Subject: Palletizing arms for our rental fleet

We rent palletizing cells to feed mills and cement packers, and we pay for every repair ourselves. We need a four-axis palletizing robot arm, 300 a year, each with a stand and a proof load of about its rated payload, so that we can run it before it goes out.

It must carry 60 kg, gripper included, at 2,100 mm from its waist axis, 600 lifts an hour, and return to a place within ±0.5 mm. The load must stay level wherever it goes. We need at least 270° of swing. If the power fails, the arm has to hold its load. The plants are dusty and get hosed near the machines, so IP54.

Some things are fixed. Our control cabinet has four servo drives, takes 380 V three-phase at 5 kVA, and connects through two size 16B industrial connectors. Grippers fit ISO 9409-1-80-6-M8 and need two 6 mm air lines and an eight-pin M12 socket beside them. Our trucks have forks of 100 by 35 mm that open to 700 mm centres, and must be able to lift the arm off its stand. So the arm alone may weigh 600 kg at most. The stand should fit within 900 mm square, be no higher than 500 mm and bolt to a concrete floor.

One fitter with ordinary tools should be able to change any motor without taking the arm apart.

We are aiming at €16,000 for arm, stand and proof load, without the cabinet. I take it you have what any machine builder has: sheet metal, grinding, a paint line, machining and welding in house, with foundries, forges, gear cutters, plastics and rubber moulders and drive suppliers to call on.

Regards,
Head of fleet engineering

**Design reasoning**

**What 60 kg at 2,100 mm asks**

The waist axis carries a shoulder 200 mm ahead of it, a lower arm of 870 mm, a forearm of 930 mm and a flange 190 mm ahead of the wrist. With the lower arm 71° forward and the forearm 16° below level, the reach is 200 + 870 sin 71° + 930 cos 16° + 190 = 2,107 mm.

If the wrist is kept level by a linkage, the payload loads the shoulder at the wrist's distance, 1.72 m: 60 × 9.81 × 1.72 = 1,010 N·m. The arm's own weight brings this to an estimated 2,890 N·m. The elbow sees an estimated 1,030 N·m.

**Keeping the load level**

A fifth motor could level the wrist, but the cabinet has four drives, and the rental fleet would have one more motor, reducer and moving cable to repair. Two passive parallelograms do it instead. A rear rod runs from an anchor on the turret to a rocker at the elbow, and an upper rod from the rocker to a horn on the wrist. Each pair of end points has the same offset, so the geometry is level throughout.

The price is a lever that shrinks near the ends of travel. The upper rod's is smallest, 113 mm, with the forearm 13° above level. The payload's 60 × 9.81 × 0.19 = 112 N·m then puts 1.0 kN in the rod, and the wrist's own 26 kg up to 0.4 kN more. The control stops there, and buffers meet at 17°, 19° short of dead centre.

**Where the motors go**

The elbow motor could sit at the shoulder and push the forearm through another rod. That would take about 26 kg off the elbow, worth 26 × 9.81 × 0.82 = 210 N·m at full reach, but it adds a loaded linkage. I keep the drive at the elbow, though the shoulder then has next to nothing to spare and needs a stronger reducer.

A balancing spring would relieve the shoulder too. It is a wearing part with its own pivots, though, and the fleet pays for every repair. On the estimate the chosen reducer only just manages without it, so I ask for a stronger one rather than a spring.

**What the drives have left**

Each axis has a servo with brake and absolute encoder, and a cycloidal reducer whose own bearings carry the link. These reducers suit the ±0.5 mm better than a train of plain gears. Rated torque is the servo's times the ratio at 80% efficiency, or the reducer's limit if lower.

- Shoulder: 19 N·m × 201 × 0.8 = 3,055, limited by the reducer to 2,900 N·m, against 2,890.
- Elbow: 14.3 × 141 × 0.8 = 1,613, limited to 1,225 N·m, against 1,030, or about 1,030 / cos 16° = 1,070 with the forearm level.
- Waist: 14.3 × 140 × 0.8 = 1,600 N·m; it lifts nothing. A start in 0.4 s is estimated at up to 3,400 N·m, against a 4,000 peak.
- Flange: 3.2 × 81 × 0.8 = 207, rated at 200 N·m.

Waist and elbow share one motor type, which means one spare fewer.

**Cables through a turning waist**

Cables looped round the outside of the base could snag on pallets. They rise through the waist instead, in a steel sleeve with a 72 mm bore. That needs a hollow reducer, so its motor stands 108 mm off the axis and drives through 24 and 84 teeth. At peak torque the tooth force is 35.8 N·m / 24 mm = 1.5 kN; a needle bearing takes most of its bending off the motor shaft. The gears' 0.16 mm of play becomes 0.16 / 84 / 40 × 2,100 = 0.1 mm at full reach.

A loose 1.2 m loop in the base takes 150° of twist each way, 125° per metre. A slit grommet and a split gland plate let one cable be replaced alone. From the turret, a conduit carries the remaining leads and air tubes over the elbow into the forearm.

**Iron links**

Base, turret, anchor, lower arm, forearm, rocker, both rods and wrist housing are sand-cast ductile iron. At 300 a year patterns pay, while welded boxes would need jigs, many seams and the same machining. Aluminium has about 0.4 times the stiffness, so equal walls would have to be some 2.4 times thicker, which uses up nearly all its weight advantage. The 600 kg limit leaves room for iron.

The lower arm is a box about 164 by 120 mm at mid-length, with 13 mm side walls. Castings have draft and about 3 mm of stock on machined faces, and the hollow ones have openings that support their cores. Their reducer seats and bearing bores are milled after casting.

**Pivots that can be rebuilt**

All four rod pivots use the same size of hardened 42CrMo4 pin, two 30205 taper bearings, seal, spacer, washer and cap. Plain bushes would be cheaper, but their wear would tilt the load. A chosen shim sets the preload. The rocker and wrist use larger taper bearings.

**Dust, stops and forks**

Reducer rooms have lip seals and O-rings, with grease ports that let new grease push out the old. The base's covers sit on 3 mm foam, squeezed to 2 mm by steel spacers.

The control ends the waist's travel at ±150° and a steel pin meets buffers at ±152°. At the shoulder, steel blocks in rubber boots pass a crash between cast lugs. I estimate 180 kN: over 30 × 35 mm less the seat of the screw's head, that is 190 MPa in compression.

Two welded pockets on the turret are 112 by 42 mm inside, at 626 mm centres. The arm is folded back before lifting, to bring its weight over them.

**Stand and proof load**

The stand is sawn hollow section and laser-cut plate in S235, welded; it needs no patterns. Its table's bolt and dowel holes are finished after welding, so distortion doesn't move them. The proof load is two bought 27 kg weights on a welded hanger.

**Building it, and changing a motor**

Build from the floor up: stand, base, waist reducer, turret, shoulder drive, lower arm, then forearm and wrist as units. Rocker and rods follow, then cables and covers. Dowels are pressed into bare links, so no pressing force passes through a bearing.

Every motor is meant to come out with four screws and its plugs, while its reducer stays. The brake leaves with the motor, so the arm must be propped or slung first. Otherwise it can drop on the fitter, so two glued plates warn him: one on the turret, below the shoulder motor's plugs, and one on the forearm, ahead of the elbow motor.

**Check against the brief**

- 60 kg: missed until the shoulder has a stronger reducer. The estimate leaves only 10 N·m to spare at the shoulder at full reach, and with the lower arm a few degrees further forward its own weight may use that up. This is the main weak spot, and it rests on estimated masses. The shoulder needs a reducer rated for at least the servo's 3,055 N·m, which leaves 3,055 − 2,890 = 165 N·m but adds weight and cost. That is under 6% of an estimate, so the links' masses and the load at the worst angle must be worked out before reducer and servo are ordered.
- 2,100 mm: met, 2,107 mm, with the flange about 790 mm above the floor; less at other heights.
- 600 lifts an hour: to be tested. Two 90° swings at 85°/s, with 0.4 s starts, take 2.9 of the 6 s. The rest must cover lifting, lowering and gripping; those times and the drives' mean torque must be worked out before release.
- ±0.5 mm: to be tested.
- Level load: met by geometry; deflection to be tested.
- Swing: met, 300° against 270°.
- Holding without power: met by calculation. The brakes hold 25 × 201 = 5,025 N·m at the shoulder and 16 × 141 = 2,256 N·m at the elbow, against loads of about 2,890 and 1,070.
- IP54: to be tested. Open windows let dust into both hollow arms, where it meets only iron, jacketed cables and air tubes. But the conduit opens into the base, so elastic sealant closes it where leads leave it, at the elbow and in the forearm. In the wrist's cup water would stand about 20 mm deep round the foot of the motor, so an 8 mm hole level with that foot drains it.
- Arm under 600 kg: met, about 500 kg.
- Forks: size and spacing met, 112 by 42 mm for forks of 100 by 35, and 626 mm centres where 700 are allowed; balance to be tested.
- Stand: met, 784 by 780 mm (limit 900) and 420 mm high (limit 500), with twelve M16 floor anchors.
- Proof load: met, about 59 kg.
- Four drives, connectors, air and tool socket: met, with four servos, two 16B sockets, two unions for 6 mm tube and an eight-pin M12 socket.
- Flange: met, with screws, centring recess, pin and rim. The rim is 100 mm across, as in the standard; on a wider one, a gripper that centres on the rim wouldn't fit.
- 5 kVA: missed if shoulder and elbow both lift a full load at full reach and rated speed, about 6.7 kW with losses. The shoulder lifts with 3.03 kW and the elbow with 1.53 kW, so their motors give (3.03 + 1.53) / 0.8 = 5.7 kW, and motors and drives lose an estimated 1 kW more. The control therefore holds both to half speed there, which leaves 5.7 / 2 + 1 = 3.9 kW. The shoulder alone at rated speed, with 0.7 kW of that loss, takes 3.03 / 0.8 + 0.7 = 4.5 kW. That stays within 5 kVA only if the cabinet's power factor is at least 4.5 / 5 = 0.9; this and the average are to be tested. If it is lower, the cabinet needs a line choke or the shoulder must lift more slowly.
- Motor change: met at waist, shoulder and elbow, with the arm propped. At the wrist it is to be tried: the motor's side and the horn's face both lie 40 mm from the middle, so the motor must be shifted aside once its pilot is free. If it still catches, the horn has to move outward.
- 300 a year: not shown yet. The processes suit it, but the shop's hours and the foundry's capacity for about six arms a week must be worked out.
- €16,000: not costed; castings, reducers and servos must be priced before release. Served by shared motors and pivots, cast links, and no balancer or fifth drive.

After a full-speed crash, pin, blocks and buffers are renewed and the cast lugs are checked for cracks.

**A shoulder at its limit**

The model that follows still has the weaker shoulder reducer. That holds up its release, as the stronger one's seat may change two castings.

design.py (build123d, millimetres) builds the pieces and their assembly, and ends with product, the parts list, where each made piece names the folder of its shop programs. Its other words: bodies: what moves as one, the first standing still; joins: how the copies of a body hold; joints: a tree, each at 0 in the pose drawn; loops: pins that close a linkage; couples: gears, screws, belts and cables; cables: drawn only; order: each copy with the way it comes from, and how far; show: about six seconds of the product at work; stands: false if it is held, hung or bolted down; mounted: what a wall, door or bench holds; yearly: how many are made in a year; spec: the ratings, loads, sizes and flows of such a product; drives: what moves each axis; tools: tool points with their payload. Part 1 of 5:

FILE: design.py
"""Four-axis palletizing arm, 60 kg at 2,100 mm, on its test pedestal."""
import math
from functools import cache
from typing import NamedTuple

from build123d import *


# ---------------------------------------------------------------- axes
# Every link is drawn about its own axis, with y = 0 in the plane of waist and tool flange.
PEDESTAL_H = 420
SHOULDER_X, SHOULDER_Z = 200, 510  # from the waist axis and the mounting face
LOWER_ARM, FOREARM = 870, 930
TOOL_X, TOOL_Z = 190, -163  # flange face, from the wrist pivot
REAR_PIVOT = (-250, 140)  # from the elbow on the rocker, and from the shoulder on the anchor
FRONT_PIVOT = (235, 170)  # from the elbow on the rocker, and from the wrist pivot on the horn
ROD_Y = 120  # middle plane of both rods
LEAN, DROOP, TOOL_TURN = 12.5, 7, 69
WAIST_SWING, TOOL_SWING = 150, 360
LEAN_RANGE = (-32, 80)
ARM_ANGLES = (22, 145)  # between lower arm and forearm
DROOP_RANGE = (-13, 110)  # the controller also keeps the forearm within these angles below level
LEAN_STOPS, ARM_STOPS, DROOP_STOPS = (-33, 88), (18, 149), (-17, 114)  # where the buffers are met

# ---------------------------------------------------------------- shop sizes
DRAFT = 1.5
SLOPE = math.tan(math.radians(DRAFT))
STOCK = 3  # on cast faces that are machined
BLEND, SMALL_BLEND = 8, 3  # where a boss or rib meets a cast wall
LEAD_IN, SEAT_LEAD_IN = 0.8, 1.5  # the second where a seal or a pressed bearing goes in
EDGE_BREAK, EDGE_RUN_OUT = 0.5, 0.4  # the chamfer on cut edges that a hand meets, and how far outside the edge it ends
DRILL_POINT = 140
SLIP, SPIGOT_PLAY = 0.03, 0.04  # come off a pin, and off a spigot in a milled seat
FIXTURE_D = 6.6  # holes by which a casting is screwed down for milling


class Thread(NamedTuple):
    pitch: float
    clear: float  # clearance hole
    head: float  # ISO 4762
    key: float
    seat: float  # counterbore


M = {3: Thread(0.5, 3.4, 5.5, 2.5, 6.5), 4: Thread(0.7, 4.5, 7, 3, 8), 5: Thread(0.8, 5.5, 8.5, 4, 10),
     6: Thread(1, 6.6, 10, 5, 11), 8: Thread(1.25, 9, 13, 6, 15), 10: Thread(1.5, 11, 16, 8, 18),
     12: Thread(1.75, 13.5, 18, 10, 20), 16: Thread(2, 17.5, 24, 14, 32), 20: Thread(2.5, 22, 30, 17, 34)}
SUNK_HEAD = 2.24  # ISO 10642 head, in thread diameters
UP = (Align.CENTER, Align.CENTER, Align.MIN)


# ---------------------------------------------------------------- work planes, named by the way they look
def top(z, x=0, y=0):
    return Plane((x, y, z), x_dir=(1, 0, 0), z_dir=(0, 0, 1))


def under(z, x=0, y=0):
    return Plane((x, y, z), x_dir=(1, 0, 0), z_dir=(0, 0, -1))


def left(y, x=0, z=0):
    return Plane((x, y, z), x_dir=(-1, 0, 0), z_dir=(0, 1, 0))


def right(y, x=0, z=0):
    return Plane((x, y, z), x_dir=(1, 0, 0), z_dir=(0, -1, 0))


def front(x, y=0, z=0):
    return Plane((x, y, z), x_dir=(0, 1, 0), z_dir=(1, 0, 0))


def rear(x, y=0, z=0):
    return Plane((x, y, z), x_dir=(0, -1, 0), z_dir=(-1, 0, 0))


def polar(r, angle):
    return r * math.cos(math.radians(angle)), r * math.sin(math.radians(angle))


def swung(x, y, angle):
    """A point, turned about the origin."""
    c, s = polar(1, angle)
    return x * c - y * s, x * s + y * c


def ring(d, count, start=0):
    return [polar(d / 2, start + 360 * k / count) for k in range(count)]


def corners(w, h):
    return [(i * w / 2, j * h / 2) for i, j in ((1, 1), (-1, 1), (-1, -1), (1, -1))]


def on(face, points, lift=0):
    """Places on a face."""
    return [face.location * Pos(x, y, lift) for x, y in points]


# ---------------------------------------------------------------- sketches and bodies
def outline(*points):
    """A closed outline through corners (x, y) or (x, y, radius)."""
    with BuildSketch() as shape:
        Polygon(*[p[:2] for p in points], align=None)
        for x, y, *radius in points:
            if radius and radius[0]:
                fillet(shape.vertices().sort_by_distance((x, y, 0))[0], radius[0])
    return shape.sketch


def oblong(w, h, r, x=0, y=0):
    """A rectangle with round corners; a circle or a slot where the corners meet."""
    with BuildSketch() as shape:
        with Locations((x, y)):
            if w == h == 2 * r:
                Circle(r)
            elif min(w, h) == 2 * r:
                SlotOverall(max(w, h), 2 * r, rotation=0 if w > h else 90)
            else:
                RectangleRounded(w, h, r)
    return shape.sketch


def turned(profile):
    """The body that a profile of (radius, z) corners sweeps about z."""
    with BuildPart() as body:
        revolve(Plane.XZ * outline(*profile), axis=Axis.Z)
    return body.part


def bevelled(*points):
    """The corners (radius, z) of a turned profile; one given as (radius, z, chamfer) is cut off."""
    profile = []
    for k, (r, z, *size) in enumerate(points):
        for near in (points[k - 1], points[(k + 1) % len(points)]) if size else ():
            share = size[0] / math.dist((r, z), near[:2])
            profile.append((r + (near[0] - r) * share, z + (near[1] - z) * share))
        profile += [] if size else [(r, z)]
    return profile


def sleeve(outer, inner, z0, z1, edge=0):
    """A plain ring, or a rod if it has no bore."""
    cut, bore = ([edge], [edge] * (inner > 0)) if edge else ([], [])
    return turned(bevelled((inner / 2, z0, *bore), (outer / 2, z0, *cut), (outer / 2, z1, *cut), (inner / 2, z1, *bore)))


def drum(d, z0, z1, parting, edges=(0, 0)):
    """A cast boss along z, with draft away from the parting and rounded edges."""
    mid = min(max(parting, z0), z1)
    waist = [(d / 2, mid)] if z0 < mid < z1 else []
    return turned([(0, z0), (d / 2 - (mid - z0) * SLOPE, z0, edges[0]), *waist,
                   (d / 2 - (z1 - mid) * SLOPE, z1, edges[1]), (0, z1)])


def slab(shape, plane, out, back=0, edge=0, draft=DRAFT):
    """A cast plate that stands out of a plane, and back from it, with draft and rounded edges."""
    with BuildPart() as body:
        for height, way in ((out, plane.z_dir), (back, -plane.z_dir)):
            if height:
                face = (plane * shape).face()
                with BuildPart() as half:
                    extrude(face if face.normal_at().dot(way) > 0 else -face, amount=height, taper=draft)
                    if edge:
                        fillet(half.faces().sort_by(Axis((0, 0, 0), way))[-1].edges(), edge)
    return body.part


def evenly(rows, step=32):
    """Rows at even steps, on curves that pass through the given ones and never overshoot them."""
    steps = [math.dist(a, b) for a, b in zip(rows, rows[1:])]
    rates = [[(v - u) / h for u, v in zip(a, b)] for a, b, h in zip(rows, rows[1:], steps)]
    slopes = [rates[0], *([2 * p * q / (p + q) if p * q > 0 else 0 for p, q in zip(a, b)] for a, b in zip(rates, rates[1:])), rates[-1]]
    count, out = round(sum(steps) / step), []
    for i in range(count + 1):
        s, k = i * sum(steps) / count, 0
        while k < len(steps) - 1 and s > steps[k]:
            s, k = s - steps[k], k + 1
        t, h = s / steps[k], steps[k]
        out.append([(1 + 2 * t) * (1 - t) ** 2 * a + t * (1 - t) ** 2 * h * p + t * t * (3 - 2 * t) * b + t * t * (t - 1) * h * q
                    for a, b, p, q in zip(rows[k], rows[k + 1], slopes[k], slopes[k + 1])])
    return out


# ---------------------------------------------------------------- machined features
class Flat(NamedTuple):
    """A milled face: width, height and corner radius of what is cleared above it."""
    face: Plane
    size: tuple
    high: float = STOCK + 1

    def waste(self):
        return [extrude(self.face * oblong(*self.size), amount=self.high, dir=self.face.z_dir, mode=Mode.PRIVATE)]


def spot(face, d, high=STOCK + 1):
    return Flat(face, (d, d, d / 2), high)


class Bore(NamedTuple):
    """A stepped bore with a lead-in: (diameter, depth) from the face, widest first."""
    face: Plane
    steps: list
    seats: tuple = ()  # the diameters that take a seal or a pressed bearing; each has a lead-in of its own

    def lead(self, d):
        return SEAT_LEAD_IN if d in self.seats else LEAD_IN * (d == self.steps[0][0])

    def waste(self):
        profile, above = [(0, 0)], 0
        for d, depth in self.steps:
            lead = self.lead(d)
            profile += [(d / 2 + lead, -above)] * (lead > 0) + [(d / 2, -above - lead), (d / 2, -depth)]
            above = depth
        return [self.face * turned([*profile, (0, -above)])]


class Holes(NamedTuple):
    """Like holes in a face. Kinds: plain, tapped, reamed, sunk. The seat is a counterbore's (diameter, depth)."""
    face: Plane
    at: list
    d: float
    depth: float
    kind: str = "plain"
    seat: tuple = (0, 0)
    pitch: float = 0  # of a fine thread
    high: float = 0  # how far metal may stand above the face

    @property
    def lead(self):
        return self.pitch or M[self.d].pitch

    @property
    def drill(self):
        """Diameter and depth of the drilled hole."""
        if self.kind == "tapped":
            return round(self.d - self.lead + 0.001, 1), self.depth + 2.5 * self.lead
        if self.kind == "reamed":
            return self.d - 0.2, self.depth + 2
        return (M[self.d].clear if self.kind == "sunk" else self.d), self.depth

    def places(self, lift=0):
        """Where the screws' heads bear."""
        return on(self.face, self.at, lift - self.seat[1])

    def waste(self):
        d, depth = self.drill
        profile = [(0, self.high)]
        if self.kind == "sunk":
            rim = SUNK_HEAD * self.d / 2
            profile += [(rim, 0), (d / 2, d / 2 - rim)]
        elif self.seat[0]:
            profile += [(self.seat[0] / 2, self.high), (self.seat[0] / 2, -self.seat[1]), (self.d / 2, -self.seat[1])]
        else:
            profile += [(self.d / 2, self.high)]
        if self.kind in ("tapped", "reamed"):
            profile += [(self.d / 2, -self.depth), (d / 2, -self.depth)]
        hole = turned([*profile, (d / 2, -depth), (0, -depth - d / 2 / math.tan(math.radians(DRILL_POINT / 2)))])
        return [place * hole for place in on(self.face, self.at)]


class Groove(NamedTuple):
    """A groove in a bore: its diameter and width, and how far below the face its middle lies."""
    face: Plane
    d: float
    wide: float
    depth: float

    def waste(self):
        return [self.face.offset(-self.depth) * sleeve(self.d, 0, -self.wide / 2, self.wide / 2)]


class Rim(NamedTuple):
    """The broken edge round a milled face that has this outline."""
    face: Plane
    shape: Sketch

    @property
    def run_out(self):
        return self.shape.face().outer_wire().offset_2d(EDGE_RUN_OUT, Kind.INTERSECTION)

    def waste(self):
        deep = EDGE_BREAK + EDGE_RUN_OUT
        shape, floor = Face(self.run_out), self.face.offset(-deep)
        return [slab(shape, floor, deep + EDGE_BREAK, draft=0) - slab(shape, floor, deep + EDGE_BREAK, draft=45)]


def boss_rim(face, d, high=0):
    """Round a cast boss, which has this diameter so far below its face."""
    d -= 2 * high * SLOPE
    return Rim(face, oblong(d, d, d / 2))


def machine(*cuts):
    """Cuts these features into the part that is being built."""
    add([body for feature in cuts for body in feature.waste()], mode=Mode.SUBTRACT)


def plug_port(face, at, depth):
    """Grease port for a DIN 908 M10x1 plug."""
    return Holes(face, at, 10, depth, "tapped", seat=(16, 1), pitch=1, high=1)


def clip_thread(x, y, z):
    """For a P-clip, square to a top face that has draft along y."""
    return Holes(top(z, x, y).rotated((-DRAFT, 0, 0)), [(0, 0)], 5, 12, "tapped")


def clip_pad(holes, parting, out, back):
    """The cast pad under a P-clip"""
    (x, y, z), high = holes.face.origin, 16
    return slab(oblong(46, high, 3, x, z - high / 2 + (y - parting) * SLOPE), right(parting), out, back, edge=2)


# ---------------------------------------------------------------- bought units that size the castings
class Servo(NamedTuple):
    square: float
    length: float  # of the frame
    cap: tuple  # over the encoder: diameter, length
    flange: float
    pilot: tuple  # diameter, length
    screw: int
    circle: float
    shaft: tuple  # diameter, length from the face


SERVO_3KW = Servo(130, 166, (72, 38), 14, (110, 5), 8, 145, (22, 57))
SERVO_4KW = SERVO_3KW._replace(length=192, cap=(72, 30))
SERVO_1KW = Servo(80, 112, (56, 24), 10, (70, 3), 5, 90, (19, 35))


class Reducer(NamedTuple):
    """A cycloidal reducer, measured back from its output face."""
    flange: float  # diameter of the case's flange
    faces: tuple  # the flange's two faces
    body: float  # the case's spigot
    length: float
    carrier: float
    pilot: tuple  # on the output face: diameter, length
    screws: tuple  # through the flange: thread, circle, count
    thread: int  # in the output face
    hub: float  # diameter of the input
    ratio: float
    dowel: tuple  # diameter, length
    dowels: tuple  # where they stand in the case's flange and in the output face
    zero: tuple  # the hole in the case's flange for the zeroing pin
    proud: float = 0  # how far the planets stand out behind the case


WAIST_GEAR = Reducer(320, (16, 40), 262, 100, 250, (184, 4), (12, 294, 16), 12, 98, 41, (10, 24), ((-147, 0), (112, 0)), (0, 147))
SHOULDER_GEAR = Reducer(266, (60, 88), 234, 106, 184, (80, 4), (8, 250, 24), 12, 35, 201, (8, 20), ((125, 0), (80, 0)), (0, -127), 18)
ELBOW_GEAR = Reducer(212, (26, 52), 176, 86, 146, (70, 4), (8, 195, 16), 10, 35, 141, (8, 20), ((-97.5, 0), (49, 0)), (96, 0))
WRIST_GEAR = Reducer(144, (5, 21), 108, 56, 84, (40, 3), (6, 128, 12), 6, 30, 81, (5, 12), ((64, 0), (0, 35)), (0, 64))
ZERO_PIN = 6
DOWEL_LAND, DOWEL_WAIST = 0.15, 0.8  # of a diamond dowel, in diameters: each land, and the width across the relieved sides
DOWEL_TIGHT = 0.02  # r6: by which its shank is larger than the reamed hole
DOWEL_PLAY = 0.05  # comes off its head, whose hole may then lie 0.14 nearer to the pilot or further from it
GREASE_ROOM = 4  # between the end of an output's pilot and the floor of its seat


class Taper(NamedTuple):
    """A taper roller bearing to ISO 355."""
    bore: float
    outside: float
    width: float
    cone: float
    cup: float
    roller: float
    rollers: int


ROD_BEARING = Taper(25, 52, 16.25, 15, 13, 6.3, 16)  # 30205
WRIST_BEARING = Taper(30, 62, 17.25, 16, 14, 7.5, 16)  # 30206
ROCKER_BEARING = Taper(45, 85, 20.75, 19, 16, 9.4, 19)  # 30209
SEAL_30, SEAL_35, SEAL_40, SEAL_55 = (30, 47, 7), (35, 52, 7), (40, 55, 7), (55, 72, 8)  # DIN 3760
ROD_SEAL, PINION_BEARING = (32, 45, 7), (55, 63, 20)  # DIN 3760; HK 5520
CUP_OVERSIZE = 0.06  # a drawn cup is larger than its seat, which holds it and makes it round
WAIST_BUFFER, ELBOW_BUFFER = (30, 20, 8, 12), (25, 15, 6, 10)  # diameter, height, and the stud's thread and length


class Circlip(NamedTuple):
    """A retaining ring for a bore, to DIN 472."""
    thick: float
    groove: float  # diameter
    back: float  # radial width opposite the gap
    lug: float
    hole: float


ROD_CIRCLIP, ROCKER_CIRCLIP, CIRCLIP_PLAY = Circlip(2, 55, 4.7, 6.7, 2.5), Circlip(3, 88.5, 7.2, 8.6, 3.5), 0.15


def case_circle(gear):
    _, circle, count = gear.screws
    return ring(circle, count, 180 / count)


def reamed_hole(face, at, way, d, depth):
    """A reamed hole in a face (way 1), or in the one that lies on it (-1). Its x points away from the face's centre."""
    mouth = face.from_local_coords((*at, 0))
    return Holes(Plane(mouth, x_dir=mouth - face.origin, z_dir=face.z_dir * way), [(0, 0)], d, depth, "reamed")


def case_dowel(gear, output, way=1):
    """The hole for the dowel that clocks a reducer's case in its seat"""
    return reamed_hole(output.offset(-gear.faces[1]), gear.dowels[0], way, gear.dowel[0], gear.dowel[1] / 2 + 1)


def output_dowel(gear, output, way=-1):
    """The hole for the dowel that clocks a link on a reducer's output"""
    return reamed_hole(output, gear.dowels[1], way, gear.dowel[0], gear.dowel[1] / 2 + 1)


def zero_hole(gear, face, depth):
    """A pin goes through this hole of a link into the reducer's case when the axis stands at its zero"""
    return reamed_hole(face, gear.zero, -1, ZERO_PIN, depth)


def motor_seat(face, servo, seal, thread):
    """Pilot, lip seal's seat and tapped holes for a servo."""
    pilot, deep = servo.pilot
    bore = Bore(face, [(pilot, deep + 1), (seal[1], deep + 2 + seal[2])], (seal[1],))
    return bore, Holes(face, ring(servo.circle, 4, 45), servo.screw, thread, "tapped")


def input_hole(face, seal, wall):
    """The hole for a reducer's input. It is bored with the reducer's seat, and the servo's pilot is then centred on it."""
    return Bore(face, [(seal[0] + 6, wall)])


# ---------------------------------------------------------------- rod pivots: a pin's eye, a gap, a bearing's eye
EYE_D = 76
PIN_EYE_W, EYE_GAP, BEARING_EYE_W = 50, 3, 54
PIN_HEAD_D, PIN_HEAD_T, PIN_SCREWS = 54, 6, ring(42, 4, 45)
CAP_SCREWS = ring(63, 4, 45)
SEAL_LIP, SEAL_ROOM = 2, 1  # the rim that the seal stands on, and the room between seal and bearing
SHIM_T, BACKING_T, CLAMP_GAP = 0.5, 1, 0.5
TIGHT = 0.015  # m5: by which a journal is larger than its bearing
OUTER_PIN_Y = ROD_Y - PIN_EYE_W / 2  # pins that are fixed in a rod
INNER_PIN_Y = ROD_Y - BEARING_EYE_W / 2 - EYE_GAP - PIN_EYE_W  # pins that are fixed in the anchor and the horn
ROCKER_EYE_Y = OUTER_PIN_Y + PIN_EYE_W + EYE_GAP


class Pivot(NamedTuple):
    """Two bearings back to back in one bore, measured from the eye's inner face. The cups bear on a circlip with a backing ring on each side,
    and the end washer clamps the cones on a spacer and a shim. The shim is chosen from 0.3 to 1.2 mm, in steps of 0.05, for a preload
    of 0 to 0.05 mm. The load centres lie 29 mm apart in a rod's pivot and 41 mm in the rocker's. They are packed with grease."""
    bearing: Taper
    seal: tuple
    width: float
    circlip: Circlip
    washer: tuple  # diameter, thickness, thread

    @property
    def clamped(self):
        """From the pin's shoulder to the end washer."""
        shoulder = SEAL_LIP + self.seal[2] + SEAL_ROOM
        return shoulder, shoulder + 2 * (self.bearing.width + BACKING_T) + self.circlip.thick

    @property
    def middle(self):
        return sum(self.clamped) / 2

    @property
    def backs(self):
        """Where the two outer rings bear."""
        return self.clamped[0] + self.bearing.width, self.clamped[1] - self.bearing.width

    @property
    def noses(self):
        """Where the two inner rings end."""
        return self.clamped[0] + self.bearing.cone, self.clamped[1] - self.bearing.cone

    def bore(self, face):
        steps = [(self.bearing.outside, self.width - self.clamped[0]), (self.seal[1], self.width - SEAL_LIP), (self.seal[0] + 4, self.width + STOCK)]
        return Bore(face, steps, (self.seal[1],))

    def groove(self, face):
        return Groove(face, self.circlip.groove, self.circlip.thick + CIRCLIP_PLAY, self.width - self.middle)

    def shank(self, start):
        """The profile of a pin whose eye begins this far along it."""
        shoulder, end = start + self.clamped[0], start + self.clamped[1] - CLAMP_GAP
        return [((self.seal[0] - SLIP) / 2, shoulder, LEAD_IN), ((self.bearing.bore + TIGHT) / 2, shoulder), ((self.bearing.bore + TIGHT) / 2, end, LEAD_IN), (0, end)]

    @property
    def spacer(self):
        r, length = self.bearing.bore / 2 + 0.1, self.noses[1] - self.noses[0] - SHIM_T
        return bevelled((r, 0, 0.4), (r + 4, 0, 0.4), (r + 4, length, 0.4), (r, length, 0.4))


ROD_PIVOT = Pivot(ROD_BEARING, ROD_SEAL, BEARING_EYE_W, ROD_CIRCLIP, (34, 6, 8))


def pin_eye(y, x, z):
    """What is cut in an eye that holds a pin; y is the face that takes the pin's head."""
    face = right(y, x, z)
    return [spot(face, EYE_D + 6), Bore(face, [(PIN_HEAD_D + 0.4, PIN_HEAD_T), (ROD_SEAL[0], PIN_EYE_W + STOCK)]),
            Holes(face.offset(-PIN_HEAD_T), PIN_SCREWS, 4, 9, "tapped"), spot(left(y + PIN_EYE_W, x, z), EYE_D + 6)]


def bearing_eye(y, x, z):
    """What is cut in an eye that holds two bearings; y is the face toward the pin's eye."""
    face = left(y + BEARING_EYE_W, x, z)
    return [spot(face, EYE_D + 6), ROD_PIVOT.bore(face), Holes(face, CAP_SCREWS, 4, 10, "tapped"), spot(right(y, x, z), EYE_D + 6), ROD_PIVOT.groove(face)]


def eye_rim(flat, parting, d=EYE_D):
    return boss_rim(flat.face, d, abs(flat.face.origin.Y - parting))


def eye(y, width, x, z, parting):
    return left(0, x, z) * drum(EYE_D, y - STOCK, y + width + STOCK, parting)


# ---------------------------------------------------------------- where the stops meet; faces that meet have the same draft, and lie parallel
STOP_LUG_X, STOP_LUG_W, STOP_Y, STOP_Z = (-40, 20), 44, 11, 168  # the lower arm's lug at the shoulder: its two faces, its width, and their middle
STOP_BLOCK, BUFFER_WALL = (30, 35, 10), 4
STOP_HIGH = STOP_BLOCK[2] + BUFFER_WALL
# The forearm has two lugs with a buffer on each face. Two buffers meet the lower arm, and two the rocker
ELBOW_LUG_ANGLES, ELBOW_LUG_R, ELBOW_LUG_T, ELBOW_BUFFER_Y = (37, 204), 134, 36, 71
STRIKER_R, STRIKER_Y = (119, 150), 59  # from where to where the faces that meet them reach, and their tip


def lug_face(y):
    """From the middle of a forearm's lug."""
    return ELBOW_LUG_T / 2 - y * SLOPE


def striker(first, second, y):
    """The section at y of a lug that lies flat on a buffer when a forearm's lug stands at either angle."""
    reach = lug_face(y) + ELBOW_BUFFER[1]
    return outline(*[(*swung(r, way * reach, angle), 4) for angle, way in ((first, 1), (second, -1)) for r in STRIKER_R[::way]])


# ---------------------------------------------------------------- base
DECK_Z = 228  # the waist reducer's output face
BASE_TOP = DECK_Z - WAIST_GEAR.faces[1]
PLATE_W, PLATE_R, PLATE_TOP, RELIEF, FOOT_W = 480, 55, 32, 8, 128
BASE_CONE = [(0, RELIEF + 4), (233, RELIEF + 4), (232, 40, 8), (220, 50, 14), (167, 148, 45), (165, BASE_TOP + STOCK), (0, BASE_TOP + STOCK)]
BOTTOM_D, BOTTOM_OPENING, BOTTOM_Z = 408, 372, 12  # the cover on the underside
BASE_ROOM = [(0, -STOCK), (208, -STOCK), (208, BOTTOM_Z - STOCK), (BOTTOM_OPENING / 2, BOTTOM_Z - STOCK), (BOTTOM_OPENING / 2, 27, 3), (205, 28, 3), (205, 38, 20),
             (154, 132, 12), (126, 152, 8), (125, BASE_TOP + STOCK), (0, BASE_TOP + STOCK)]
PANEL_X, REAR_BOX_W, REAR_BOX_TOP = -355, 266, 144
HATCH_Y, SIDE_BOX_W, SIDE_BOX_TOP = -256, 168, 110
BOX_FRAME = 21  # round the two openings
PANEL_FACE = rear(PANEL_X, 0, (RELIEF + REAR_BOX_TOP) / 2)
HATCH_FACE = right(HATCH_Y, 0, (RELIEF + SIDE_BOX_TOP) / 2)
PANEL_SIZE = (REAR_BOX_W - 6, REAR_BOX_TOP - RELIEF - 2)
HATCH_SIZE = (SIDE_BOX_W - 4, SIDE_BOX_TOP - RELIEF - 2)
PANEL_OPENING = (REAR_BOX_W - 2 * BOX_FRAME - 6, REAR_BOX_TOP - RELIEF - 2 * BOX_FRAME, 14)
HATCH_OPENING = (SIDE_BOX_W - 2 * BOX_FRAME, SIDE_BOX_TOP - RELIEF - 2 * BOX_FRAME + 6, 12)
DOG_X, DOG_D, WAIST_LUG_ANGLE, WAIST_LUG_TOP, WAIST_BUFFER_Z = 194, 30, 162, 222, 205
WAIST_LUG_HALF = [(-196, 20, 10), (-175, 25, 6), (*polar(174, WAIST_LUG_ANGLE), 4), (*polar(212, WAIST_LUG_ANGLE), 4)]  # two lugs and a rib between them
WAIST_LUG = [*WAIST_LUG_HALF, (-216, 0, 200), *[(x, -y, r) for x, y, r in WAIST_LUG_HALF[::-1]]]
WAIST_DRAIN_Z, EARTH_BOSS = 167, rear(-335, -92, 46)
BASE_BOLTS = corners(320, 410) + corners(410, 320)
BASE_DOWELS = [(185, 185), (185, -185)]

BASE_FEET = Flat(under(0), (PLATE_W + 60, PLATE_W + 60, 40))
BASE_PINS = Holes(under(0), BASE_DOWELS, 12, 16, "reamed")
BOTTOM_SEAT = spot(under(BOTTOM_Z), BOTTOM_D + 4)
BOTTOM_THREADS = Holes(BOTTOM_SEAT.face, ring(390, 8, 22.5), 5, 9, "tapped")
BASE_SEAT = spot(top(BASE_TOP), 338)
BASE_RIM = boss_rim(BASE_SEAT.face, 2 * BASE_CONE[-2][0], -STOCK)
BASE_BORE = Bore(top(BASE_TOP), [(WAIST_GEAR.body, 44)], (WAIST_GEAR.body,))
BASE_CASE_DOWEL = case_dowel(WAIST_GEAR, top(DECK_Z))
BASE_PORT = plug_port(front(165, 0, WAIST_DRAIN_Z), [(0, 0)], 14)._replace(high=2)
BASE_PASSAGE = Holes(BASE_PORT.face, [(0, 0)], 6, 38)
EARTH_SEAT = Flat(EARTH_BOSS.shift_origin(EARTH_BOSS.origin + (0, 8, 0)), (42, 26, 8))  # it stays bare
EARTH_THREAD = Holes(EARTH_BOSS, [(0, 0)], 6, 14, "tapped")
BASE_THREADS = Holes(top(BASE_TOP), case_circle(WAIST_GEAR), 12, 24, "tapped")
BASE_BOLT_HOLES = Holes(top(PLATE_TOP), BASE_BOLTS, M[20].clear, PLATE_TOP + 2, seat=(M[20].seat, 12), high=12)
BASE_FIXTURE = [Holes(top(BASE_TOP + STOCK), BASE_THREADS.at[::2], FIXTURE_D, 62),
                Holes(top(PLATE_TOP), corners(*[2 * v for v in BASE_DOWELS[0]]), FIXTURE_D, PLATE_TOP + STOCK)]
PANEL_SEAT = Flat(PANEL_FACE, (REAR_BOX_W + 30, REAR_BOX_TOP + 24, 10), 8)
PANEL_THREADS = Holes(PANEL_FACE, corners(240, 114) + [(0, 57), (0, -57)], 5, 12, "tapped")
HATCH_SEAT = Flat(HATCH_FACE, (SIDE_BOX_W + 30, SIDE_BOX_TOP + 24, 10), 8)
HATCH_THREADS = Holes(HATCH_FACE, corners(146, 82), 5, 12, "tapped")
WAIST_BUFFER_SEATS = [Holes(Plane((*polar(DOG_X - 2, way * WAIST_LUG_ANGLE), WAIST_BUFFER_Z), z_dir=polar(1, way * (WAIST_LUG_ANGLE - 90))).offset(-2),
                            [(0, 0)], 8, 16, "tapped", high=1) for way in (1, -1)]


@cache
def base_skin():
    with BuildPart() as base:
        add(slab(oblong(PLATE_W, PLATE_W, PLATE_R), top(RELIEF), PLATE_TOP - RELIEF, edge=5))
        foot = outline(*[(x, y, PLATE_R if x > 0 and y > 0 else 12) for x, y in corners(FOOT_W, FOOT_W)])
        with PolarLocations(0, 4):
            add(slab(foot, top(RELIEF, (PLATE_W - FOOT_W) / 2, (PLATE_W - FOOT_W) / 2), 0, RELIEF + STOCK))
        add(turned(BASE_CONE))
        fillet(base.edges(Select.NEW), BLEND)
        add(slab(oblong(20, 30, 4), top(RELIEF, PLATE_W / 2 - 3), 18, edge=2))  # datum pad
        fillet(base.edges(Select.NEW), SMALL_BLEND)
        back = -PANEL_X + STOCK + 3
        add(slab(oblong(back, REAR_BOX_W, 9), top(RELIEF, -back / 2), REAR_BOX_TOP - RELIEF, edge=5))
        add(slab(oblong(270, REAR_BOX_W + 16, 22), top(RELIEF, -150), REAR_BOX_TOP - RELIEF + 6, edge=12))
        side = -HATCH_Y + STOCK + 2
        add(slab(oblong(SIDE_BOX_W, side, 7), top(RELIEF, 0, -side / 2), SIDE_BOX_TOP - RELIEF, edge=4))
        fillet(base.edges(Select.NEW), SMALL_BLEND)
        add(slab(outline(*WAIST_LUG), top(REAR_BOX_TOP), WAIST_LUG_TOP - REAR_BOX_TOP, edge=2))
        fillet(base.edges(Select.NEW), SMALL_BLEND)
    return base.part


@cache
def base_room():
    with BuildPart() as room:
        add(turned(BASE_ROOM))
        for face, opening in ((PANEL_FACE, PANEL_OPENING), (HATCH_FACE, HATCH_OPENING)):
            extrude(face.offset(30) * oblong(*opening), amount=280, dir=-face.z_dir)
        add(slab(oblong(44, 36, 8, 6, -8), EARTH_BOSS.offset(-30), 30 + STOCK), mode=Mode.SUBTRACT)
    return room.part


def make_base():
    with BuildPart() as base:
        add(base_skin())
        add(base_room(), mode=Mode.SUBTRACT)
        machine(BASE_FEET, BASE_PINS, BASE_SEAT, BASE_BORE, BASE_THREADS, BASE_BOLT_HOLES, *BASE_FIXTURE)
        machine(PANEL_SEAT, PANEL_THREADS, HATCH_SEAT, HATCH_THREADS, BOTTOM_SEAT, BOTTOM_THREADS, *WAIST_BUFFER_SEATS)
        machine(BASE_CASE_DOWEL, BASE_PORT, BASE_PASSAGE, EARTH_SEAT, EARTH_THREAD, BASE_RIM)
    return base.part


# ---------------------------------------------------------------- turret
DECK_TOP, GEAR_ROOM_TOP, GEAR_COVER_TOP = 266, 276, 291
WING_Y, WING_X, WING_L, WING_TOP = 245, -18, 200, 292  # pads for the fork pockets
DECK = [(82, 236, 6), (-118, 236, 6), (-118, 186, 12), (-200, 186, 16), (-200, -40, 190), (-118, -165, 30), (-118, -236, 6),
        (82, -236, 6), (82, -160, 40), (250, -138, 14), (250, 52, 24), (156, 134, 110), (82, 172, 20)]
MODULE, PINION_TEETH, GEAR_TEETH = 2, 24, 84
WAIST_MOTOR_ANGLE, WAIST_MOTOR_Z = 210, 345
STAND_W, STAND_T, STAND_R = 134, 20, 12  # the plate under the waist's servo
DECK_BOSS_D = 400  # under the deck
WAIST_MOTOR_AT = polar(MODULE * (PINION_TEETH + GEAR_TEETH) / 2, WAIST_MOTOR_ANGLE)
SLEEVE_D, SLEEVE_BORE = 82, 72  # a power plug passes beside the harness
GLAND_Z, GLAND_Y, GLAND_BOSS = 304, 58, (34, 20, 10)
GLAND_SCREWS = corners(16, 2 * GLAND_Y)
GEAR_ROOM_D, PINION_WELL_D, PINION_BEARING_Z = 180, 57, 288
BOSS_D, BOSS_Y, TOWER_PARTING = 282, (-65, 8), -20
SHOULDER_Y, SHOULDER_ROOM_Y = 56, -72  # the shoulder reducer's output face, and the back of its room
SHOULDER_SEAT_Y, SHOULDER_LEDGE_Y = SHOULDER_Y - SHOULDER_GEAR.faces[1], SHOULDER_Y - SHOULDER_GEAR.length - 3
TOWER_Y, RIB_FLOOR_Y, SHOULDER_MOTOR_Y = -135, -92, -95
TOWER_SIDE = [(48, DECK_TOP - 8), (48, 432, 12), (120, 500), (200, 570), (294, 570), (324, 500, 130), (298, 360, 250), (243, DECK_TOP - 8)]
TOWER_FRONT = [(TOWER_Y, DECK_TOP - 8), (TOWER_Y, 462, 120), (-80, 578), (BOSS_Y[1] - 4, 578), (BOSS_Y[1] - 4, DECK_TOP - 8)]
TOWER_POCKETS = [[(62, 280, 6), (152, 280, 6), (152, 394, 6), (62, 394, 6)],
                 [(166, 280, 6), (237, 280, 6), (282, 364, 60), (288, 394, 6), (166, 394, 6)],
                 [(62, 408, 5), (150, 408, 4), (62, 505, 4)],
                 [(168, 408, 4), (290, 408, 6), (307, 500, 120), (273, 590, 6), (20, 590, 6), (20, 571, 6)]]
TOWER_ROOM = [(64, 284, 10), (238, 284, 10), (282, 364, 60), (289, 400), (64, 400)]
TOWER_GUSSET = [(BOSS_Y[1] - 20, DECK_TOP - 8), (46, DECK_TOP - 8), (40, 285, 30), (BOSS_Y[1] - 6, 372), (BOSS_Y[1] - 20, 372)]
# The shoulder's rear and front lug reach over the rim of the arm's hub. Each has a foot on the solid part of the boss,
# which begins ahead of the struck face and runs down into the tower
SHOULDER_LUG_Y, SHOULDER_FOOT_Y = (-30, 30), (-58, -14)
LUG_BACKS = [[(-166, 118, 10), (-166, -10, 14), (-122, -34), (-104, -34)], [(190, -60, 12), (92, -154, 60), (56, -204, 6), (30, -204, 6), (30, -120)]]
LUG_FEET = [[polar(136, 104), (-156, 118, 12), (-156, 20, 120), (-122, -64), (-100, 60)], [polar(136, 14), (172, -40, 10), (166, -72, 30), (92, -148), (60, -148), (60, -110)]]
LUG_FACES = [x + way * (STOP_HIGH - (STOP_Y - TOWER_PARTING) * SLOPE) for x, way in zip(STOP_LUG_X, (-1, 1))]  # from the arm's middle, at the parting
SHOULDER_LUGS = [[swung(x - way * 24, 131, -lean), (*swung(x, 140, -lean), BLEND), (*swung(x, STOP_Z + STOP_LUG_W / 2, -lean), 5), *back]
                 for x, way, lean, back in zip(LUG_FACES, (-1, 1), LEAN_STOPS, LUG_BACKS)]
ANCHOR_FOOT, ANCHOR_AT = (98, 128, 10), (-144, 110)
ANCHOR_BOLTS, ANCHOR_DOWELS = [(-28, 7), (28, 7)], [(-32, -45), (32, -45)]
CARRIER_BOLTS = [polar(112, a) for a in (31, 44, 70, 119, 143, 155, 167, 263, 275, 287)]  # balanced about the axis, clear of tower and servo
DOG_DEPTH, DOG_BOSS_D, DOG_BOSS_TOP = 52, 56, 290
POCKET_BOLTS, POCKET_BOLT_Z = [(-70, 0), (0, 0), (70, 0)], 247

DECK_FACE = spot(under(DECK_Z), 420, 6)
DECK_PILOT = Bore(under(DECK_Z), [(WAIST_GEAR.pilot[0], 6), (GEAR_ROOM_D, GEAR_ROOM_TOP - 4 - DECK_Z)])
DECK_DOWEL, DECK_ZERO = output_dowel(WAIST_GEAR, top(DECK_Z)), zero_hole(WAIST_GEAR, top(DECK_Z), DECK_TOP - DECK_Z + 1)
SLEEVE_SEAT = Bore(under(GEAR_ROOM_TOP), [(SLEEVE_D, 18)], (SLEEVE_D,))
GLAND_SEATS = [Flat(top(GLAND_Z, 0, side * GLAND_Y), (GLAND_BOSS[0] + 4, GLAND_BOSS[1] + 6, GLAND_BOSS[2])) for side in (1, -1)]
GLAND_THREADS = Holes(top(GLAND_Z), GLAND_SCREWS, 6, 14, "tapped")
DOG_SOCKET = Bore(under(DECK_Z, DOG_X), [(DOG_D, DOG_DEPTH)])
DOG_THREAD = Holes(left(DOG_D / 2 + 12, DOG_X, DECK_TOP + 8), [(0, 0)], 8, 16, "tapped", high=2)
CARRIER_HOLES = Holes(top(DECK_TOP), CARRIER_BOLTS, M[12].clear, DECK_TOP - DECK_Z + 2, seat=(M[12].seat, 13), high=STOCK + 1)
WAIST_MOTOR_FACE = top(WAIST_MOTOR_Z, *WAIST_MOTOR_AT)
WAIST_MOTOR_PAD = Flat(WAIST_MOTOR_FACE, (150, 150, 10))
WAIST_MOTOR_SEAT, WAIST_MOTOR_THREADS = motor_seat(WAIST_MOTOR_FACE, SERVO_3KW, SEAL_55, 14)
PINION_BEARING_SEAT = [(PINION_BEARING[1] + 5, WAIST_MOTOR_Z - PINION_BEARING_Z - PINION_BEARING[2] - 2), (PINION_BEARING[1], WAIST_MOTOR_Z - PINION_BEARING_Z)]
WAIST_MOTOR_BORE = Bore(WAIST_MOTOR_FACE, WAIST_MOTOR_SEAT.steps + PINION_BEARING_SEAT, (SEAL_55[1], PINION_BEARING[1]))
ANCHOR_PAD = Flat(top(DECK_TOP + 2, *ANCHOR_AT), (ANCHOR_FOOT[0] + 10, ANCHOR_FOOT[1] + 10, 12))
ANCHOR_THREADS = Holes(ANCHOR_PAD.face, ANCHOR_BOLTS, 16, 26, "tapped")
ANCHOR_PINS = Holes(ANCHOR_PAD.face, ANCHOR_DOWELS, 8, 12, "reamed")
# The waist's upper port opens in the pinion's well, above the needle bearing and just under the seal
WAIST_PORT = plug_port(left(WAIST_MOTOR_AT[1] + STAND_W / 2, WAIST_MOTOR_AT[0] + 10, WAIST_MOTOR_Z - STAND_T), [(0, 0)], 12)._replace(seat=(16, 2.5))
WAIST_PASSAGE = Holes(WAIST_PORT.face, [(0, 0)], 8, 38)
SHOULDER_OUTPUT = left(SHOULDER_Y, SHOULDER_X, SHOULDER_Z)
SHOULDER_BORE = Bore(left(BOSS_Y[1], SHOULDER_X, SHOULDER_Z), [(SHOULDER_GEAR.flange + 2, BOSS_Y[1] - SHOULDER_SEAT_Y), (SHOULDER_GEAR.body, BOSS_Y[1] - SHOULDER_LEDGE_Y - 1)],
                     (SHOULDER_GEAR.body,))
SHOULDER_THREADS = Holes(left(SHOULDER_SEAT_Y, SHOULDER_X, SHOULDER_Z), case_circle(SHOULDER_GEAR), 8, 32, "tapped")
SHOULDER_DOWEL = case_dowel(SHOULDER_GEAR, SHOULDER_OUTPUT)
SHOULDER_INPUT = input_hole(left(SHOULDER_ROOM_Y, SHOULDER_X, SHOULDER_Z), SEAL_35, 14)
SHOULDER_LUG_HOLE = Holes(right(SHOULDER_LUG_Y[0], SHOULDER_X + 180, SHOULDER_Z - 46), [(0, 0)], 6, 10)
REAR_STOP_FACE = Plane(Pos(SHOULDER_X, 0, SHOULDER_Z) * Rot(0, LEAN_STOPS[0], 0) * front(STOP_LUG_X[0] - STOP_HIGH, STOP_Y, STOP_Z).rotated((0, 0, DRAFT)).location)
REAR_STOP_THREAD = Holes(REAR_STOP_FACE, [(0, 0)], 6, 14, "tapped", high=1)
SHOULDER_MOTOR_FACE = right(SHOULDER_MOTOR_Y, SHOULDER_X, SHOULDER_Z)
SHOULDER_MOTOR_PAD = Flat(SHOULDER_MOTOR_FACE, (146, 146, 10), SHOULDER_MOTOR_Y - TOWER_Y + 1)
SHOULDER_MOTOR_BORE, SHOULDER_MOTOR_THREADS = motor_seat(SHOULDER_MOTOR_FACE, SERVO_4KW, SEAL_35, 14)
SHOULDER_PORTS = plug_port(right(RIB_FLOOR_Y, SHOULDER_X, SHOULDER_Z), [(0, 86), (0, -86)], 23)
TURRET_FIXTURE = Holes(top(DECK_TOP), [(WING_X + x, y) for x, y in corners(170, 420)], FIXTURE_D, DECK_TOP - DECK_Z)
WING_FACES = [left(WING_Y, WING_X, POCKET_BOLT_Z), right(-WING_Y, WING_X, POCKET_BOLT_Z)]
WING_PADS = [Flat(face, (WING_L + 30, 120, 10), 6) for face in WING_FACES]
WING_THREADS = [Holes(face, POCKET_BOLTS, 10, 20, "tapped") for face in WING_FACES]
DECK_RIM = Rim(DECK_FACE.face, oblong(DECK_BOSS_D, DECK_BOSS_D, DECK_BOSS_D / 2) & mirror(outline(*DECK), Plane.XZ))
WAIST_MOTOR_RIM = Rim(WAIST_MOTOR_FACE, oblong(*[STAND_W - 2 * STAND_T * SLOPE] * 2, STAND_R - STAND_T * SLOPE))


@cache
def turret_deck():
    with BuildPart() as deck:
        add(slab(outline(*DECK), top(DECK_Z + 2), DECK_TOP - DECK_Z - 2, edge=5))
        add(drum(DECK_BOSS_D, DECK_Z - STOCK, DECK_Z + 2, DECK_Z + 2) & slab(outline(*DECK), top(DECK_Z + 2), 0, STOCK + 2))
        for side in (1, -1):
            add(slab(oblong(WING_L + 4, 28, 5), top(DECK_Z + 2, WING_X, side * (WING_Y + STOCK - 13)), WING_TOP - DECK_Z - 2, edge=3))
            fillet(deck.edges(Select.NEW), SMALL_BLEND)
        add(drum(202, DECK_TOP - 2, GEAR_COVER_TOP, DECK_Z, (0, 6)))
        fillet(deck.edges(Select.NEW), SMALL_BLEND)
        with Locations((0, GLAND_Y), (0, -GLAND_Y)):
            add(slab(oblong(*GLAND_BOSS), top(GEAR_COVER_TOP - 2), GLAND_Z + STOCK - GEAR_COVER_TOP + 2))
        fillet(deck.edges(Select.NEW), SMALL_BLEND)
        with Locations((DOG_X, 0)):
            add(drum(DOG_BOSS_D, DECK_TOP - 2, DOG_BOSS_TOP, DECK_Z, (0, 5)))
        fillet(deck.edges(Select.NEW), SMALL_BLEND)
        add(slab(oblong(*ANCHOR_FOOT), top(DECK_TOP - 2, *ANCHOR_AT), STOCK + 4))
        fillet(deck.edges(Select.NEW), SMALL_BLEND)
    return deck.part


@cache
def turret_stand():
    """The waist motor's pedestal."""
    with BuildPart() as stand:
        with Locations(WAIST_MOTOR_AT):
            add(turned([(0, DECK_TOP - 2), (54, DECK_TOP - 2), (52, GEAR_COVER_TOP + 2, 4), (45, GEAR_COVER_TOP + 4, 3), (45, WAIST_MOTOR_Z - 26, 4),
                        (52, WAIST_MOTOR_Z - STAND_T), (0, WAIST_MOTOR_Z - STAND_T)]))
        add(slab(oblong(STAND_W, STAND_W, STAND_R), WAIST_MOTOR_FACE.offset(-STAND_T), STAND_T + STOCK))
        add(WAIST_PORT.face * drum(26, -32, -0.5, -32, (0, 2)))
    return stand.part


def shoulder_lug(points, y0, y1, edge):
    return slab(outline(*points), right(TOWER_PARTING, SHOULDER_X, SHOULDER_Z), TOWER_PARTING - y0, y1 - TOWER_PARTING, edge)

@cache
def turret_tower():
    """The ribbed tower and the shoulder's boss."""
    shoulder = left(0, SHOULDER_X, SHOULDER_Z)
    with BuildPart() as tower:
        add(slab(outline(*TOWER_SIDE), right(TOWER_PARTING), 120, 70, draft=1))
        with BuildPart(mode=Mode.INTERSECT):
            extrude(front(0) * outline(*TOWER_FRONT), amount=400, dir=(1, 0, 0))
            extrude(front(225) * outline(*TOWER_GUSSET), amount=175, dir=(1, 0, 0))
        for pocket in TOWER_POCKETS:
            add(slab(outline(*pocket), right(RIB_FLOOR_Y), 50, draft=-1), mode=Mode.SUBTRACT)
        add(shoulder * drum(BOSS_D, *BOSS_Y, TOWER_PARTING, (6, 2)))
        add(shoulder * drum(218, RIB_FLOOR_Y - 0.5, BOSS_Y[0] + 1, 0, (6, 0)))
        add(slab(oblong(136, 136, 12), SHOULDER_MOTOR_FACE.offset(-4), 4 + STOCK))
        fillet(tower.edges(Select.NEW), SMALL_BLEND)
        for lug, foot in zip(SHOULDER_LUGS, LUG_FEET):
            add(shoulder_lug(lug, *SHOULDER_LUG_Y, 3) - shoulder * drum(BOSS_D + 12, BOSS_Y[1] - 2, 40, 40))
            add(shoulder_lug(foot, *SHOULDER_FOOT_Y, 5))
    return tower.part


@cache
def turret_rooms():
    """The gear room with the pinion's well, the reducer's room, and the tower's hollow."""
    shoulder = left(0, SHOULDER_X, SHOULDER_Z)
    with BuildPart() as gears:
        r, hole, well = GEAR_ROOM_D / 2 - STOCK, SLEEVE_D / 2 - 5, PINION_WELL_D / 2
        add(turned([(0, DECK_Z - 40), (r, DECK_Z - 40), (r, GEAR_ROOM_TOP, 3), (hole, GEAR_ROOM_TOP), (hole, GEAR_COVER_TOP + 20), (0, GEAR_COVER_TOP + 20)]))
        with Locations(WAIST_MOTOR_AT):
            add(turned([(0, DECK_Z + 8), (31, DECK_Z + 8, 3), (31, GEAR_ROOM_TOP), (well, GEAR_ROOM_TOP + 3), (well, WAIST_MOTOR_Z + 20), (0, WAIST_MOTOR_Z + 20)]))
    rim, spigot = [d / 2 - 4 for d, _ in SHOULDER_BORE.steps]
    reducer = shoulder * turned([(0, -120), (17, -120), (17, SHOULDER_ROOM_Y), (95, SHOULDER_ROOM_Y, 4), (95, SHOULDER_LEDGE_Y, 3), (spigot, SHOULDER_LEDGE_Y),
                                 (spigot, SHOULDER_SEAT_Y + 4), (rim, SHOULDER_SEAT_Y + 4), (rim, 30), (0, 30)])
    with BuildPart() as hollow:
        extrude(right(-10) * outline(*TOWER_ROOM), amount=66, dir=(0, -1, 0))
        add(shoulder * drum(BOSS_D + 8, -100, 0, -50), mode=Mode.SUBTRACT)
        extrude(front(230, -46, 322) * oblong(52, 34, 17), amount=90, dir=(1, 0, 0))
        extrude(left(-20, 165, 328) * oblong(50, 50, 16), amount=50, dir=(0, 1, 0))
        extrude(rear(80, -43, 332) * oblong(40, 70, 14), amount=60, dir=(-1, 0, 0))
    return gears.part, reducer, hollow.part


def make_turret():
    with BuildPart() as turret:
        add([turret_deck(), turret_stand(), turret_tower()])
        add(turret_rooms(), mode=Mode.SUBTRACT)
        machine(DECK_FACE, DECK_PILOT, DECK_DOWEL, DECK_ZERO, SLEEVE_SEAT, *GLAND_SEATS, GLAND_THREADS, DOG_SOCKET, DOG_THREAD, CARRIER_HOLES, WAIST_PORT, WAIST_PASSAGE)
        machine(WAIST_MOTOR_PAD, WAIST_MOTOR_BORE, WAIST_MOTOR_THREADS, ANCHOR_PAD, ANCHOR_THREADS, ANCHOR_PINS)
        machine(SHOULDER_BORE, SHOULDER_THREADS, SHOULDER_MOTOR_PAD, SHOULDER_MOTOR_BORE, SHOULDER_MOTOR_THREADS, SHOULDER_PORTS)
        machine(SHOULDER_DOWEL, SHOULDER_INPUT, SHOULDER_LUG_HOLE, REAR_STOP_THREAD, *WING_PADS, *WING_THREADS, TURRET_FIXTURE)
        machine(DECK_RIM, WAIST_MOTOR_RIM)
    return turret.part


# ---------------------------------------------------------------- rod anchor
ANCHOR_PIVOT = (SHOULDER_X + REAR_PIVOT[0], SHOULDER_Z + REAR_PIVOT[1])
ANCHOR_Z, ANCHOR_FOOT_T, POST_Y, CHEEK_Y = DECK_TOP + 2, 22, INNER_PIN_Y + PIN_EYE_W / 2, 162
ANCHOR_POST = [(-186, 280), (-186, 455, 30), (-138, 482, 24), (-132, 575, 90), (-72, 660), (-34, 632), (-56, 590, 60), (-52, 468, 12),
               (-102, 425, 40), (-102, 280)]
ANCHOR_CHEEK = [(-188, 280), (-190, 345, 24), (-244, 398, 26), (-190, 472, 18), (-75, 472, 70), (10, 412, 160), (62, 354, 6), (-104, 360, 10), (-104, 280)]

ANCHOR_SOLE = Flat(under(ANCHOR_Z, *ANCHOR_AT), (ANCHOR_FOOT[0] + 24, ANCHOR_FOOT[1] + 24, 12), 7)
ANCHOR_SOLE_PINS = Holes(ANCHOR_SOLE.face, [(x, -y) for x, y in ANCHOR_DOWELS], 8, 12, "reamed")
ANCHOR_HOLES = Holes(top(ANCHOR_Z + ANCHOR_FOOT_T, *ANCHOR_AT), ANCHOR_BOLTS, M[16].clear, ANCHOR_FOOT_T + 2, seat=(M[16].seat, 2), high=1)
ANCHOR_EYE = pin_eye(INNER_PIN_Y, *ANCHOR_PIVOT)
ANCHOR_RIMS = [eye_rim(flat, POST_Y) for flat in ANCHOR_EYE[::3]]
CHEEK_HOLE = Holes(left(CHEEK_Y + 12, -204, 400), [(0, 0)], 14, 26)
ANCHOR_FIXTURE = [Holes(left(POST_Y + 9, -94, 560), [(0, 0)], FIXTURE_D, 20), Holes(left(CHEEK_Y + 12, 15, 375), [(0, 0)], FIXTURE_D, 26)]


@cache
def anchor_skin():
    with BuildPart() as anchor:
        add(slab(outline(*ANCHOR_POST), right(POST_Y), 18, 18, edge=5))
        for face in (right(POST_Y - 18), left(POST_Y + 18)):
            pocket = outline((-118, 490, 10), (-70, 490, 10), (-74, 596, 12), (-114, 572, 14))
            add(slab(pocket, right(face.origin.Y), *((0, 9) if face.z_dir.Y < 0 else (9, 0)), edge=3), mode=Mode.SUBTRACT)
        add(slab(outline(*ANCHOR_CHEEK), right(CHEEK_Y), 12, 12, edge=3))
        foot, inner = oblong(ANCHOR_FOOT[0], ANCHOR_FOOT_T + 8, 5, ANCHOR_AT[0], ANCHOR_Z + ANCHOR_FOOT_T / 2 - 2), POST_Y - ANCHOR_AT[1] + ANCHOR_FOOT[1] / 2
        add(slab(foot, right(POST_Y), inner, ANCHOR_FOOT[1] - inner))
        add(slab(oblong(20, 184, 8, ANCHOR_AT[0], 372), right(POST_Y), 0, CHEEK_Y - POST_Y))  # web
        fillet(anchor.edges(Select.NEW), SMALL_BLEND)
        add(eye(INNER_PIN_Y, PIN_EYE_W, *ANCHOR_PIVOT, POST_Y))
        fillet(anchor.edges(Select.NEW), BLEND)
    return anchor.part


def make_rod_anchor():
    with BuildPart() as anchor:
        add(anchor_skin())
        machine(ANCHOR_SOLE, ANCHOR_SOLE_PINS, ANCHOR_HOLES, *ANCHOR_EYE, CHEEK_HOLE, *ANCHOR_FIXTURE)
        machine(*ANCHOR_RIMS)
    return anchor.part


# ---------------------------------------------------------------- lower arm: z runs from shoulder to elbow
ELBOW_Y = 82  # the elbow reducer's output face
ARM_WALL, ARM_EDGE, ARM_CROWN = 13, 14, 6  # the outer wall falls away by the crown's angle to each side
HUB_T, ELBOW_HUB_D, ELBOW_HUB_Y = 24, 212, 114
HUB_RIM_Y = (14, 38)  # the hub is dished over the nose of the shoulder's reducer
HUB_DISH = [(100, SHOULDER_Y + HUB_T, 10), (0, SHOULDER_Y + HUB_T)]
HUB_RECESS = [(0, 0), (122, 0), (121, 33, 6), (108, 46, 6), (108, SHOULDER_Y - STOCK), (0, SHOULDER_Y - STOCK)]
ARM_ROWS = [(-52, 22, 33, 198), (-49, 72, 33, 207), (-42, 108, 33, 212), (-28, 127, 33, 215), (-5, 135, 33, 215), (40, 131, 33, 215), (100, 111, 34, 215),
            (160, 95, 36, 215), (200, 89, 38, 215), (300, 84, 90, 215), (340, 83, 95, 215), (500, 82, 95, 215), (660, 81, 95, 215), (700, 82, 93, 201),
            (730, 86, 91, 177), (765, 98, 88, 159), (815, 104, 87, 148), (870, 103, 87, 143), (910, 95, 87, 140), (943, 73, 87, 137), (963, 45, 87, 135),
            (971, 22, 87, 133)]  # z, half width, inner and outer face
ARM_ROOM = (-28, 765)  # the hollow's first and last row
ARM_PORTS = [right(98, 0, 372), right(98, 0, 600), left(209, 0, 460)]  # core holes, each under a cover
ARM_PORT, ARM_COVER, ARM_COVER_SCREWS = (44, 62, 16), (68, 90, 7), corners(54, 76)
HUB_WINDOW, HUB_WINDOW_Z = (118, 90, 36), 52
ARM_STRIKER, ARM_STRIKER_Y = [stop + lug - 90 for stop, lug in zip(ARM_STOPS, ELBOW_LUG_ANGLES)][::-1], 104
ARM_SPUR, ARM_SPUR_Y = [(-66, 696), (-140, 750, 12), (-140, 796, 6), (-66, 800)], (97, 119)  # behind the elbow
ARM_PADS, ARM_PAD = (258, 682), (100, 36, 2)  # oval pads on the inner face
HOLDER_SCREWS, HOLDER_RISE = [(-28, 0), (28, 0)], 46
SHOULDER_BOLTS = [polar(80, a + b) for a in (90, 270) for b in range(-36, 37, 18)] + [polar(58, 90 + 21 * (k - 2.5)) for k in range(6)]
ELBOW_BOLTS, STUB_BOLTS = ring(124, 16), ring(80, 6)
STUB_PILOT = 50
STOP_LUG_TIP, STOP_RIB_Y = -8, 80  # a rib inside the arm carries the lug from wall to wall

HUB_RIM = spot(right(HUB_RIM_Y[0]), BOSS_D + 8, 7)
HUB_FACE = spot(right(SHOULDER_Y), 214, STOCK)
HUB_DOWEL, HUB_ZERO = output_dowel(SHOULDER_GEAR, left(SHOULDER_Y)), zero_hole(SHOULDER_GEAR, left(HUB_RIM_Y[0]), 44)
HUB_RIM_HOLE = Holes(front(0, sum(HUB_RIM_Y) / 2).rotated((0, 35, 0)).offset(BOSS_D / 2), [(0, 0)], 6, 22)  # drains the recess
HUB_PILOT = Bore(HUB_FACE.face, [(SHOULDER_GEAR.pilot[0], SHOULDER_GEAR.pilot[1] + GREASE_ROOM)])
HUB_PORT = plug_port(left(SHOULDER_Y + HUB_T), [(0, 26)], HUB_T - GREASE_ROOM)  # it is reached through the window
HUB_HOLES = Holes(left(SHOULDER_Y + HUB_T), SHOULDER_BOLTS, M[12].clear, HUB_T + 2, seat=(M[12].seat, 4), high=STOCK)
ELBOW_FACE = spot(right(ELBOW_Y, 0, LOWER_ARM), ELBOW_HUB_D + 8, 7)
ARM_RIMS = [boss_rim(HUB_RIM.face, BOSS_D), boss_rim(ELBOW_FACE.face, ELBOW_HUB_D)]
ELBOW_PILOT = Bore(ELBOW_FACE.face, [(ELBOW_GEAR.pilot[0], ELBOW_GEAR.pilot[1] + GREASE_ROOM)])
# The stub shaft covers the middle of the arm's head, so the elbow's port lies on a flat of the rim, and its passage runs in between two screws
HEAD_PORT_WAY, HEAD_PORT_R, HEAD_PORT_Y, HEAD_OUTLET_R = Pos(0, 0, LOWER_ARM) * Rot(0, -180 / len(ELBOW_BOLTS), 0), 98, 104, 29
HEAD_PORT_FLAT = Flat(Plane(HEAD_PORT_WAY * left(HEAD_PORT_Y - 9, 0, HEAD_PORT_R + 14).location), (76, 28, 10), 42)
HEAD_PORT = plug_port(Plane(HEAD_PORT_WAY * top(HEAD_PORT_R, 0, HEAD_PORT_Y).location), [(0, 0)], 10)._replace(seat=(0, 0))
HEAD_PASSAGES = [Holes(HEAD_PORT.face, [(0, 0)], 7, HEAD_PORT_R - HEAD_OUTLET_R),
                 Holes(Plane(HEAD_PORT_WAY * right(ELBOW_Y, 0, HEAD_OUTLET_R).location), [(0, 0)], 8, HEAD_PORT_Y - ELBOW_Y + 2)]
ELBOW_OUTPUT = left(ELBOW_Y, 0, LOWER_ARM)
ARM_DOWEL, ARM_ZERO = output_dowel(ELBOW_GEAR, ELBOW_OUTPUT), zero_hole(ELBOW_GEAR, ELBOW_OUTPUT, 52)
STUB_FACE = spot(left(ELBOW_HUB_Y, 0, LOWER_ARM), 150, 46)
STUB_SEAT = Bore(STUB_FACE.face, [(STUB_PILOT, 5)])
ELBOW_HOLES = Holes(STUB_FACE.face, ELBOW_BOLTS, M[10].clear, ELBOW_HUB_Y - ELBOW_Y + 2)
STUB_THREADS = Holes(STUB_FACE.face, STUB_BOLTS, 8, 16, "tapped")
ARM_COVER_SEATS = [Flat(face, (ARM_COVER[0] + 2, ARM_COVER[1] + 2, ARM_COVER[2] + 1), 7) for face in ARM_PORTS]
ARM_COVER_THREADS = [Holes(face, ARM_COVER_SCREWS, 4, 15, "tapped") for face in ARM_PORTS]
ARM_HOLDER_SEATS = [Flat(left(210, 0, z), (80, 36, 8), 7) for z in (205, 640)]
ARM_HOLDER_THREADS = [Holes(seat.face, HOLDER_SCREWS, 6, 17, "tapped") for seat in ARM_HOLDER_SEATS]
FRONT_STOP_THREAD = Holes(front(STOP_LUG_X[1], STOP_Y, STOP_Z).rotated((0, 0, -DRAFT)), [(0, 0)], 6, 14, "tapped", high=1)
ARM_FIXTURE = [Holes(left(ARM_ROWS[9][3], 0, port.origin.Z), [(-12, 0), (12, 0)], FIXTURE_D, 2 * ARM_WALL) for port in ARM_PORTS[:2]]
SLING_HOLE = Holes(front(134, 132, 40), [(0, 0)], 25, 28)


def arm_box(rows, edge):
    with BuildPart() as box:
        sections = []
        for z, half, inner, outer in evenly(rows):
            near, far = inner + half * SLOPE, outer - half * math.tan(math.radians(ARM_CROWN))
            sections.append(top(z) * outline((0, inner), (half, near, edge), (half, far, edge), (0, outer), (-half, far, edge), (-half, near, edge)))
        loft(sections)
    return box.part
